**Product**
A shaft collar: a ring that locks anywhere on a plain round shaft and gives hubs, bearings, sprockets and spacers a shoulder to sit against.

**Who needs it**
Machine builders and repair fitters working with soft steel shafting. They want to locate parts without drilling, grooving or threading the shaft. Marks on the shaft are acceptable.

**Must fit**
- 1-1/4 in cold finished shafting to ASTM A108, 31.75 mm at most, entered from the free end.
- One ordinary inch-size hand tool to fix and release it. A torque wrench may be assumed for the full load.

**Targets**
- Hold 3 kN along the shaft, in either direction, on a shaft wiped dry.
- Flat shoulder at least 7 mm wide around the shaft, usable on both sides.
- Room: 60 mm diameter, 20 mm along the shaft.
- Mass: 200 g at most.
- Speeds up to 3,000 rpm. Once fitted, nothing may stand more than 1 mm above the outer round, where it could catch clothing.
- Delivered in one unit, ready to slide on.
- Indoor machinery and storerooms, with occasional damp. No rust on delivery or in normal storage.

**Volume and cost**
- 50,000 a year.
- A cheap product, bought by the handful. Cost decides between solutions that meet the targets.

**Maker**
- A turned-parts shop.
- No dedicated forming or casting tools will be bought for this size.
- Hand work per piece must stay short.

The designer's answer:

**Holding a plain shaft**

The shaft is plain and must stay so, which rules out a cross pin or a retaining ring in a groove. The grip has to come from pressure. The load to hold is 3 kN along the shaft, in either direction.

Two layouts fit the room. One is a split ring closed by a tangential screw. It grips all round, leaves the shaft unmarked and would hold more than I need. But it needs a slit, a counterbored cross hole and a longer screw, and the slit breaks both shoulder faces. The other is a solid ring with one radial screw that presses its point into the shaft. That needs one tapped hole and a short stock screw. The brief accepts marks and puts cost first, so I take the solid ring.

A square-headed screw would be easy to turn with a spanner, but its head stands well over 1 mm above the rim. I choose a headless screw with a hexagon socket and a cup point. The cup's sharp rim bites into soft bar, and the key is an ordinary 3/16 in one.

**How big a screw**

A 3/8-16 cup point screw is rated for about 33 N m. With a nut factor of 0.2, the force at the point is 33 / (0.2 × 0.009525) = 17.3 kN. The same force presses the far side of the bore against the shaft. With friction of 0.12 at both places, the collar holds 2 × 0.12 × 17.3 = 4.2 kN before I count any bite. Such screws scatter by about 30 percent, which leaves 2.9 kN, so at the low end the bite must add the last 0.1 kN.

A 5/16 in screw would lean much more on the bite. Force goes with the square of the diameter, so it gives about 12 kN at the point and 2.9 kN of hold, or 2.0 kN at the low end of the scatter. A second 3/8 in screw would add hold, but also another hole to drill and tap. One screw it is.

**Ring diameter and screw length belong together**

The shoulder must be 7 mm wide and flat. With a 0.8 mm chamfer at the bore and 0.6 mm at the rim, the smallest rim that allows it is about 48.6 mm. The screw pushes me a little further out. The stock 3/8 in length is 9.53 mm. In a 48.6 mm ring, the edge of its outer end would stand about 1.1 mm above the rim when tight, over the limit. The next shorter screw would give up a full pitch of thread.

At 50.8 mm (2 in) the wall is 9.5 mm, the same as the screw's length, and the tight screw ends level with the rim. The flat shoulder becomes 8.1 mm wide. Filling the whole 60 × 20 mm room with steel would weigh about 320 g, so the mass limit stops me going much bigger.

The screw's bevelled point and chamfered end leave 6.4 mm of full thread, four pitches, all inside the ring when tight. The ring's thread shears over about π × 9.525 × 6.4 × 0.7 = 134 mm², so 17.3 kN makes about 130 MPa. S355 yields in shear at about 205 MPa.

**Width beside the hole**

The hole sits at mid-width, so both faces are equal. The screw tries to push the ring off the shaft, which bends the ring at the hole. That bending is carried by the metal left on each side of the thread. At 17.46 mm (11/16 in) wide, 4.0 mm remains on each side. A 12.7 mm ring would keep only 1.6 mm, 0.4 of the section, with 2.5 times the bending stress.

Even at 17.46 mm I estimate 500 to 600 MPa beside the hole at full torque, still to be tested. That is far above the 355 MPa of ordinary S355, so I call for cold drawn tube, which yields at around 510 MPa. Some local yielding is possible even then, so the ring must grow: at 19.5 mm wide the same estimate is 400 to 480 MPa, and the mass about 186 g. Neither that width nor the cold drawn condition is in the model yet. The test is to tighten fully, release and gauge the bore again.

**Sliding on, then locking**

The bore is 31.80 mm, 0.05 mm over the largest shaft, and I hold that play to 0.025 to 0.075 mm after plating. More play would throw the ring further off centre, since the screw pulls it over by half the play.

The collar ships with the screw's point 0.3 mm back from the bore, so a shaft passes. To lock, the screw crosses that gap, takes up the 0.05 mm of play and sinks 0.2 mm into the shaft. At that depth the 5.2 mm cup rim is nearly buried all round, because the shaft's surface falls away by 0.21 mm across it. The travel is 0.55 mm, about a third of a turn at 1.588 mm pitch. The thread's lead angle is 3.4 degrees, well under its friction angle, so the screw stays where it is set under steady load.

**Making 50,000 rings without dies**

The ring is turned from tube with a 55 mm outside diameter and a 28 mm bore. Each millimetre of tube weighs 13.8 g against 18.7 g for solid bar, so a quarter of the steel is never bought or cut. The lathe faces, turns, rough bores, chamfers and parts off.

A machining centre then drills 8 mm, countersinks to 11 mm and taps, through one wall only. The open bore gives the tap's lead somewhere to go. The countersink removes the first sharp crest and guides the screw in.

Tapping raises a burr inside the bore. I therefore leave 0.25 mm a side there and finish the bore last, in a second chucking that also faces the parted side to width and chamfers it. The last cut takes the burr away, and the bore comes out square to the faces.

Tumbling breaks the remaining edges, and barrel zinc plating adds 5 µm. Oiled black oxide would also resist rust, but oil on the bore lowers the grip.

The screw is bought finished: alloy steel, 45 to 53 HRC, zinc plated, to ASME B18.3. It must be clearly harder than the shaft for the cup to bite. Steel this hard can turn brittle in plating, so the order must add baking.

**Assembly**

Check the bore and thread for chips. Set the ring on a locating pin with the hole towards the driver. Start the screw, cup first, and run it in until the point is 0.3 mm short of the bore. Pass a gauge pin through the bore, then count and bag.

**Check against the brief**

- Shaft fit: met. 31.80 mm bore on a 31.75 mm shaft, at least 0.025 mm of play.
- One hand tool: met for locking and loosening, a 3/16 in hexagon key. Missed for sliding the collar off: the cup's burr catches the bore, and it lies under the ring, where no file can reach. The bore needs a groove in line with the hole to clear it, not modelled yet.
- 3 kN hold: to be tested. The hand sum gives 4.2 kN, or 2.9 kN at the low end, at the full 33 N m. If the bite falls short there, a second screw must go in.
- Shoulder: met, 8.1 mm of flat on both sides. That is about 1,050 mm² a side, so 3 kN presses on it with under 3 MPa.
- Room: met. 17.46 mm wide and 50.8 mm across; as delivered, the screw's end sweeps a 52 mm circle.
- Mass: met, 166 g.
- 3,000 rpm: met for balance. The hole with its hollow screw is about 1.6 g lighter than solid metal, at 21 mm radius: 0.0016 × 0.021 × 314² = 3.3 N.
- Nothing over 1 mm proud: met. The screw's end is level with the rim when tight.
- One unit, ready to slide on: met, the screw's point is 0.3 mm clear of the bore.
- Rust: to be tested on plated samples.
- Cost: not costed. The choices above keep it to one turned part and one stock screw. Both must be priced, and the hand work timed, before release.

The trade-offs are mine. The hold depends on a torque wrench: a plain key in the hand gives about 10 N m, and the same sum then yields only 1.3 kN. The cup raises a burr that catches the bore as the collar slides away, until the bore is grooved. Hardened shafts are out. Under vibration the screw needs thread locker, so a locking patch must be added to its order. And nothing stops the screw if someone turns it with no shaft in place: it winds through into the bore.

design.py (build123d, millimetres) builds the pieces and their assembly, and ends with product, the parts list, where each made piece names the folder of its shop programs. Its other words: bodies: what moves as one, the first standing still; joints: a tree, each at 0 in the pose drawn; order: each copy with the way it comes from, and how far; show: about six seconds of the product at work; stands: false if it is held, hung or bolted down; comes_out: pulls right out; part_of: the larger machine; carries: the load of its use; yearly: how many are made in a year; spec: the ratings, loads, sizes and flows of such a product.

FILE: design.py
"""Solid set screw shaft collar for a 1-1/4 in shaft."""
from math import radians, tan

from build123d import *

INCH = 25.4

# Ring
SHAFT_D = 1.25 * INCH  # cold finished shafting, ASTM A108
BORE_PLAY = 0.05  # slip fit, 0.001 to 0.003 in over the shaft
BORE_D = SHAFT_D + BORE_PLAY
RING_D = 2 * INCH
RING_W = 11 / 16 * INCH
RIM_CHAMFER = 0.6
BORE_CHAMFER = 0.8
COUNTERSINK_D = 11
COUNTERSINK_ANGLE = 90

# Thread: 3/8-16 UNC, ASME B1.1
THREAD_D = 3 / 8 * INCH
PITCH = INCH / 16

# Cup point socket set screw, ASME B18.3
SCREW_L = 3 / 8 * INCH
SCREW_END_D = 7
SCREW_CHAMFER_L = 1
SOCKET_AF = 3 / 16 * INCH  # takes a 3/16 in hex key
SOCKET_MOUTH_D = 6.6
SOCKET_DEPTH = 4.8
CUP_D = 5.2
CONE_ANGLE = 118  # cup and socket cones

# The screw's setting and travel
POINT_GAP = 0.3  # the point stands back from the bore, so that a shaft slides in
SOCKET_TURN = 15  # degrees about its own axis
BITE = 0.2  # depth of the cup's rim in the shaft when tight
TURN_TO_LOCK = 360 * (POINT_GAP + BORE_PLAY + BITE) / PITCH  # the shaft stops the screw here
TURN_TO_REMOVE = -360 * ((RING_D - BORE_D) / 2 - POINT_GAP) / PITCH
TURN_THROUGH = 360 * (POINT_GAP + SCREW_L) / PITCH  # with no shaft, it winds through into the bore
CUP_AT = (BORE_D / 2 + POINT_GAP, 0, RING_D / 2)
SCREW_AT = (CUP_AT[0] + SCREW_L, 0, RING_D / 2)

MATERIAL = "structural steel S355"
THRUST = 3000  # N, working load along the shaft
SEATING_TORQUE = 33  # N m, the screw's full rating


def make_ring():
    with BuildPart() as ring:
        with BuildSketch():
            Circle(RING_D / 2)
        extrude(amount=RING_W / 2, both=True)
        # The back is chamfered like the front
        chamfer(ring.edges().filter_by(GeomType.CIRCLE), RIM_CHAMFER)
        Hole(BORE_D / 2)
        chamfer(ring.edges(Select.LAST).filter_by(GeomType.CIRCLE), BORE_CHAMFER)
        # Tapped hole at mid-width; it runs through one wall into the bore
        with Locations(Plane.YZ.offset(RING_D / 2)):
            CounterSinkHole(THREAD_D / 2, COUNTERSINK_D / 2, RING_D / 2, COUNTERSINK_ANGLE)
    return ring.part


def make_set_screw():
    with BuildPart() as screw:
        with BuildSketch():
            Circle(THREAD_D / 2)
        extrude(amount=-SCREW_L)
        end = screw.faces().sort_by(Axis.Z)[-1]
        chamfer(end.edges(), (THREAD_D - SCREW_END_D) / 2, SCREW_CHAMFER_L, reference=end)
        # Bevel of the point
        chamfer(screw.edges().sort_by(Axis.Z)[0], (THREAD_D - CUP_D) / 2)
        with BuildSketch():
            RegularPolygon(SOCKET_AF / 2, 6, major_radius=False)
        extrude(amount=-SOCKET_DEPTH, mode=Mode.SUBTRACT)
        # Conical hollows: the socket's mouth, its floor, and the cup
        slope = 1 / tan(radians(CONE_ANGLE / 2))
        with BuildSketch(Plane.XZ):
            for d, z, way in (SOCKET_MOUTH_D, 0, -1), (SOCKET_AF, -SOCKET_DEPTH, -1), (CUP_D, -SCREW_L, 1):
                Polygon((0, z), (d / 2, z), (0, z + way * slope * d / 2), align=None)
        revolve(axis=Axis.Z, mode=Mode.SUBTRACT)
    return screw.part


if __name__ == "__main__":
    assembly = Compound(children=[
        Location((0, 0, RING_D / 2), (90, 0, 0)) * make_ring(),  # Ring-1
        Location(SCREW_AT, (0, 90, SOCKET_TURN)) * make_set_screw(),  # Set screw-1
    ])

product = {
    "name": "Solid set screw shaft collar, 1-1/4 in",
    "yearly": 50000,
    "pieces": {
        "Ring": {"folder": "ring", "material": MATERIAL, "finish": "zinc steel"},
        "Set screw": {
            "bought": "cup point socket set screw 3/8-16 x 3/8 in, ASME B18.3, 45-53 HRC, zinc plated",
            "material": "alloy steel 42CrMo4",
            "finish": "zinc steel",
            "threads": [{"male": True, "d": THREAD_D, "pitch": PITCH, "from": [0, 0, 0], "to": [0, 0, -SCREW_L]}],
        },
    },
    "bodies": {"ring": ["Ring-1"], "screw": ["Set screw-1"]},
    "joints": [
        # The thread locks itself, and the screw leaves it at either end of the range
        {"name": "tighten", "type": "screw", "on": "ring", "moves": "screw", "at": SCREW_AT, "axis": [-1, 0, 0],
         "pitch": PITCH, "range": [TURN_TO_REMOVE, TURN_THROUGH], "comes_out": True},
    ],
    "order": [
        {"put": ["Ring-1"]},
        {"put": ["Set screw-1"], "from": [1, 0, 0], "travel": SCREW_L + PITCH},  # screwed in, cup first
    ],
    "show": [
        {"move": {"tighten": TURN_TO_REMOVE}, "seconds": 2},
        {"move": {"tighten": TURN_TO_LOCK}, "seconds": 3},
        {"move": {"tighten": 0}, "seconds": 1},
    ],
    "carries": [{"on": ["Ring-1"], "newtons": THRUST, "way": [0, 1, 0]}],
    "stands": False,  # it hangs on the user's shaft
    "part_of": "drive shaft",
    "spec": {
        "size": [RING_D / 2 + SCREW_AT[0], RING_W, RING_D],
        "grams": 166,
        "mates": [["Ring-1", "plain bore 1 1/4 in"], ["Set screw-1", "hex key 3/16 in"]],
        # Thrust on the ring's face passes through the thread to the cup, where the shaft pushes back
        "loads": [{"on": "Ring-1", "newtons": THRUST, "way": [0, 1, 0]},
                  {"on": "Set screw-1", "newtons": THRUST, "way": [0, -1, 0], "at": CUP_AT},
                  {"joint": "tighten", "newton_metres": SEATING_TORQUE}],
    },
}
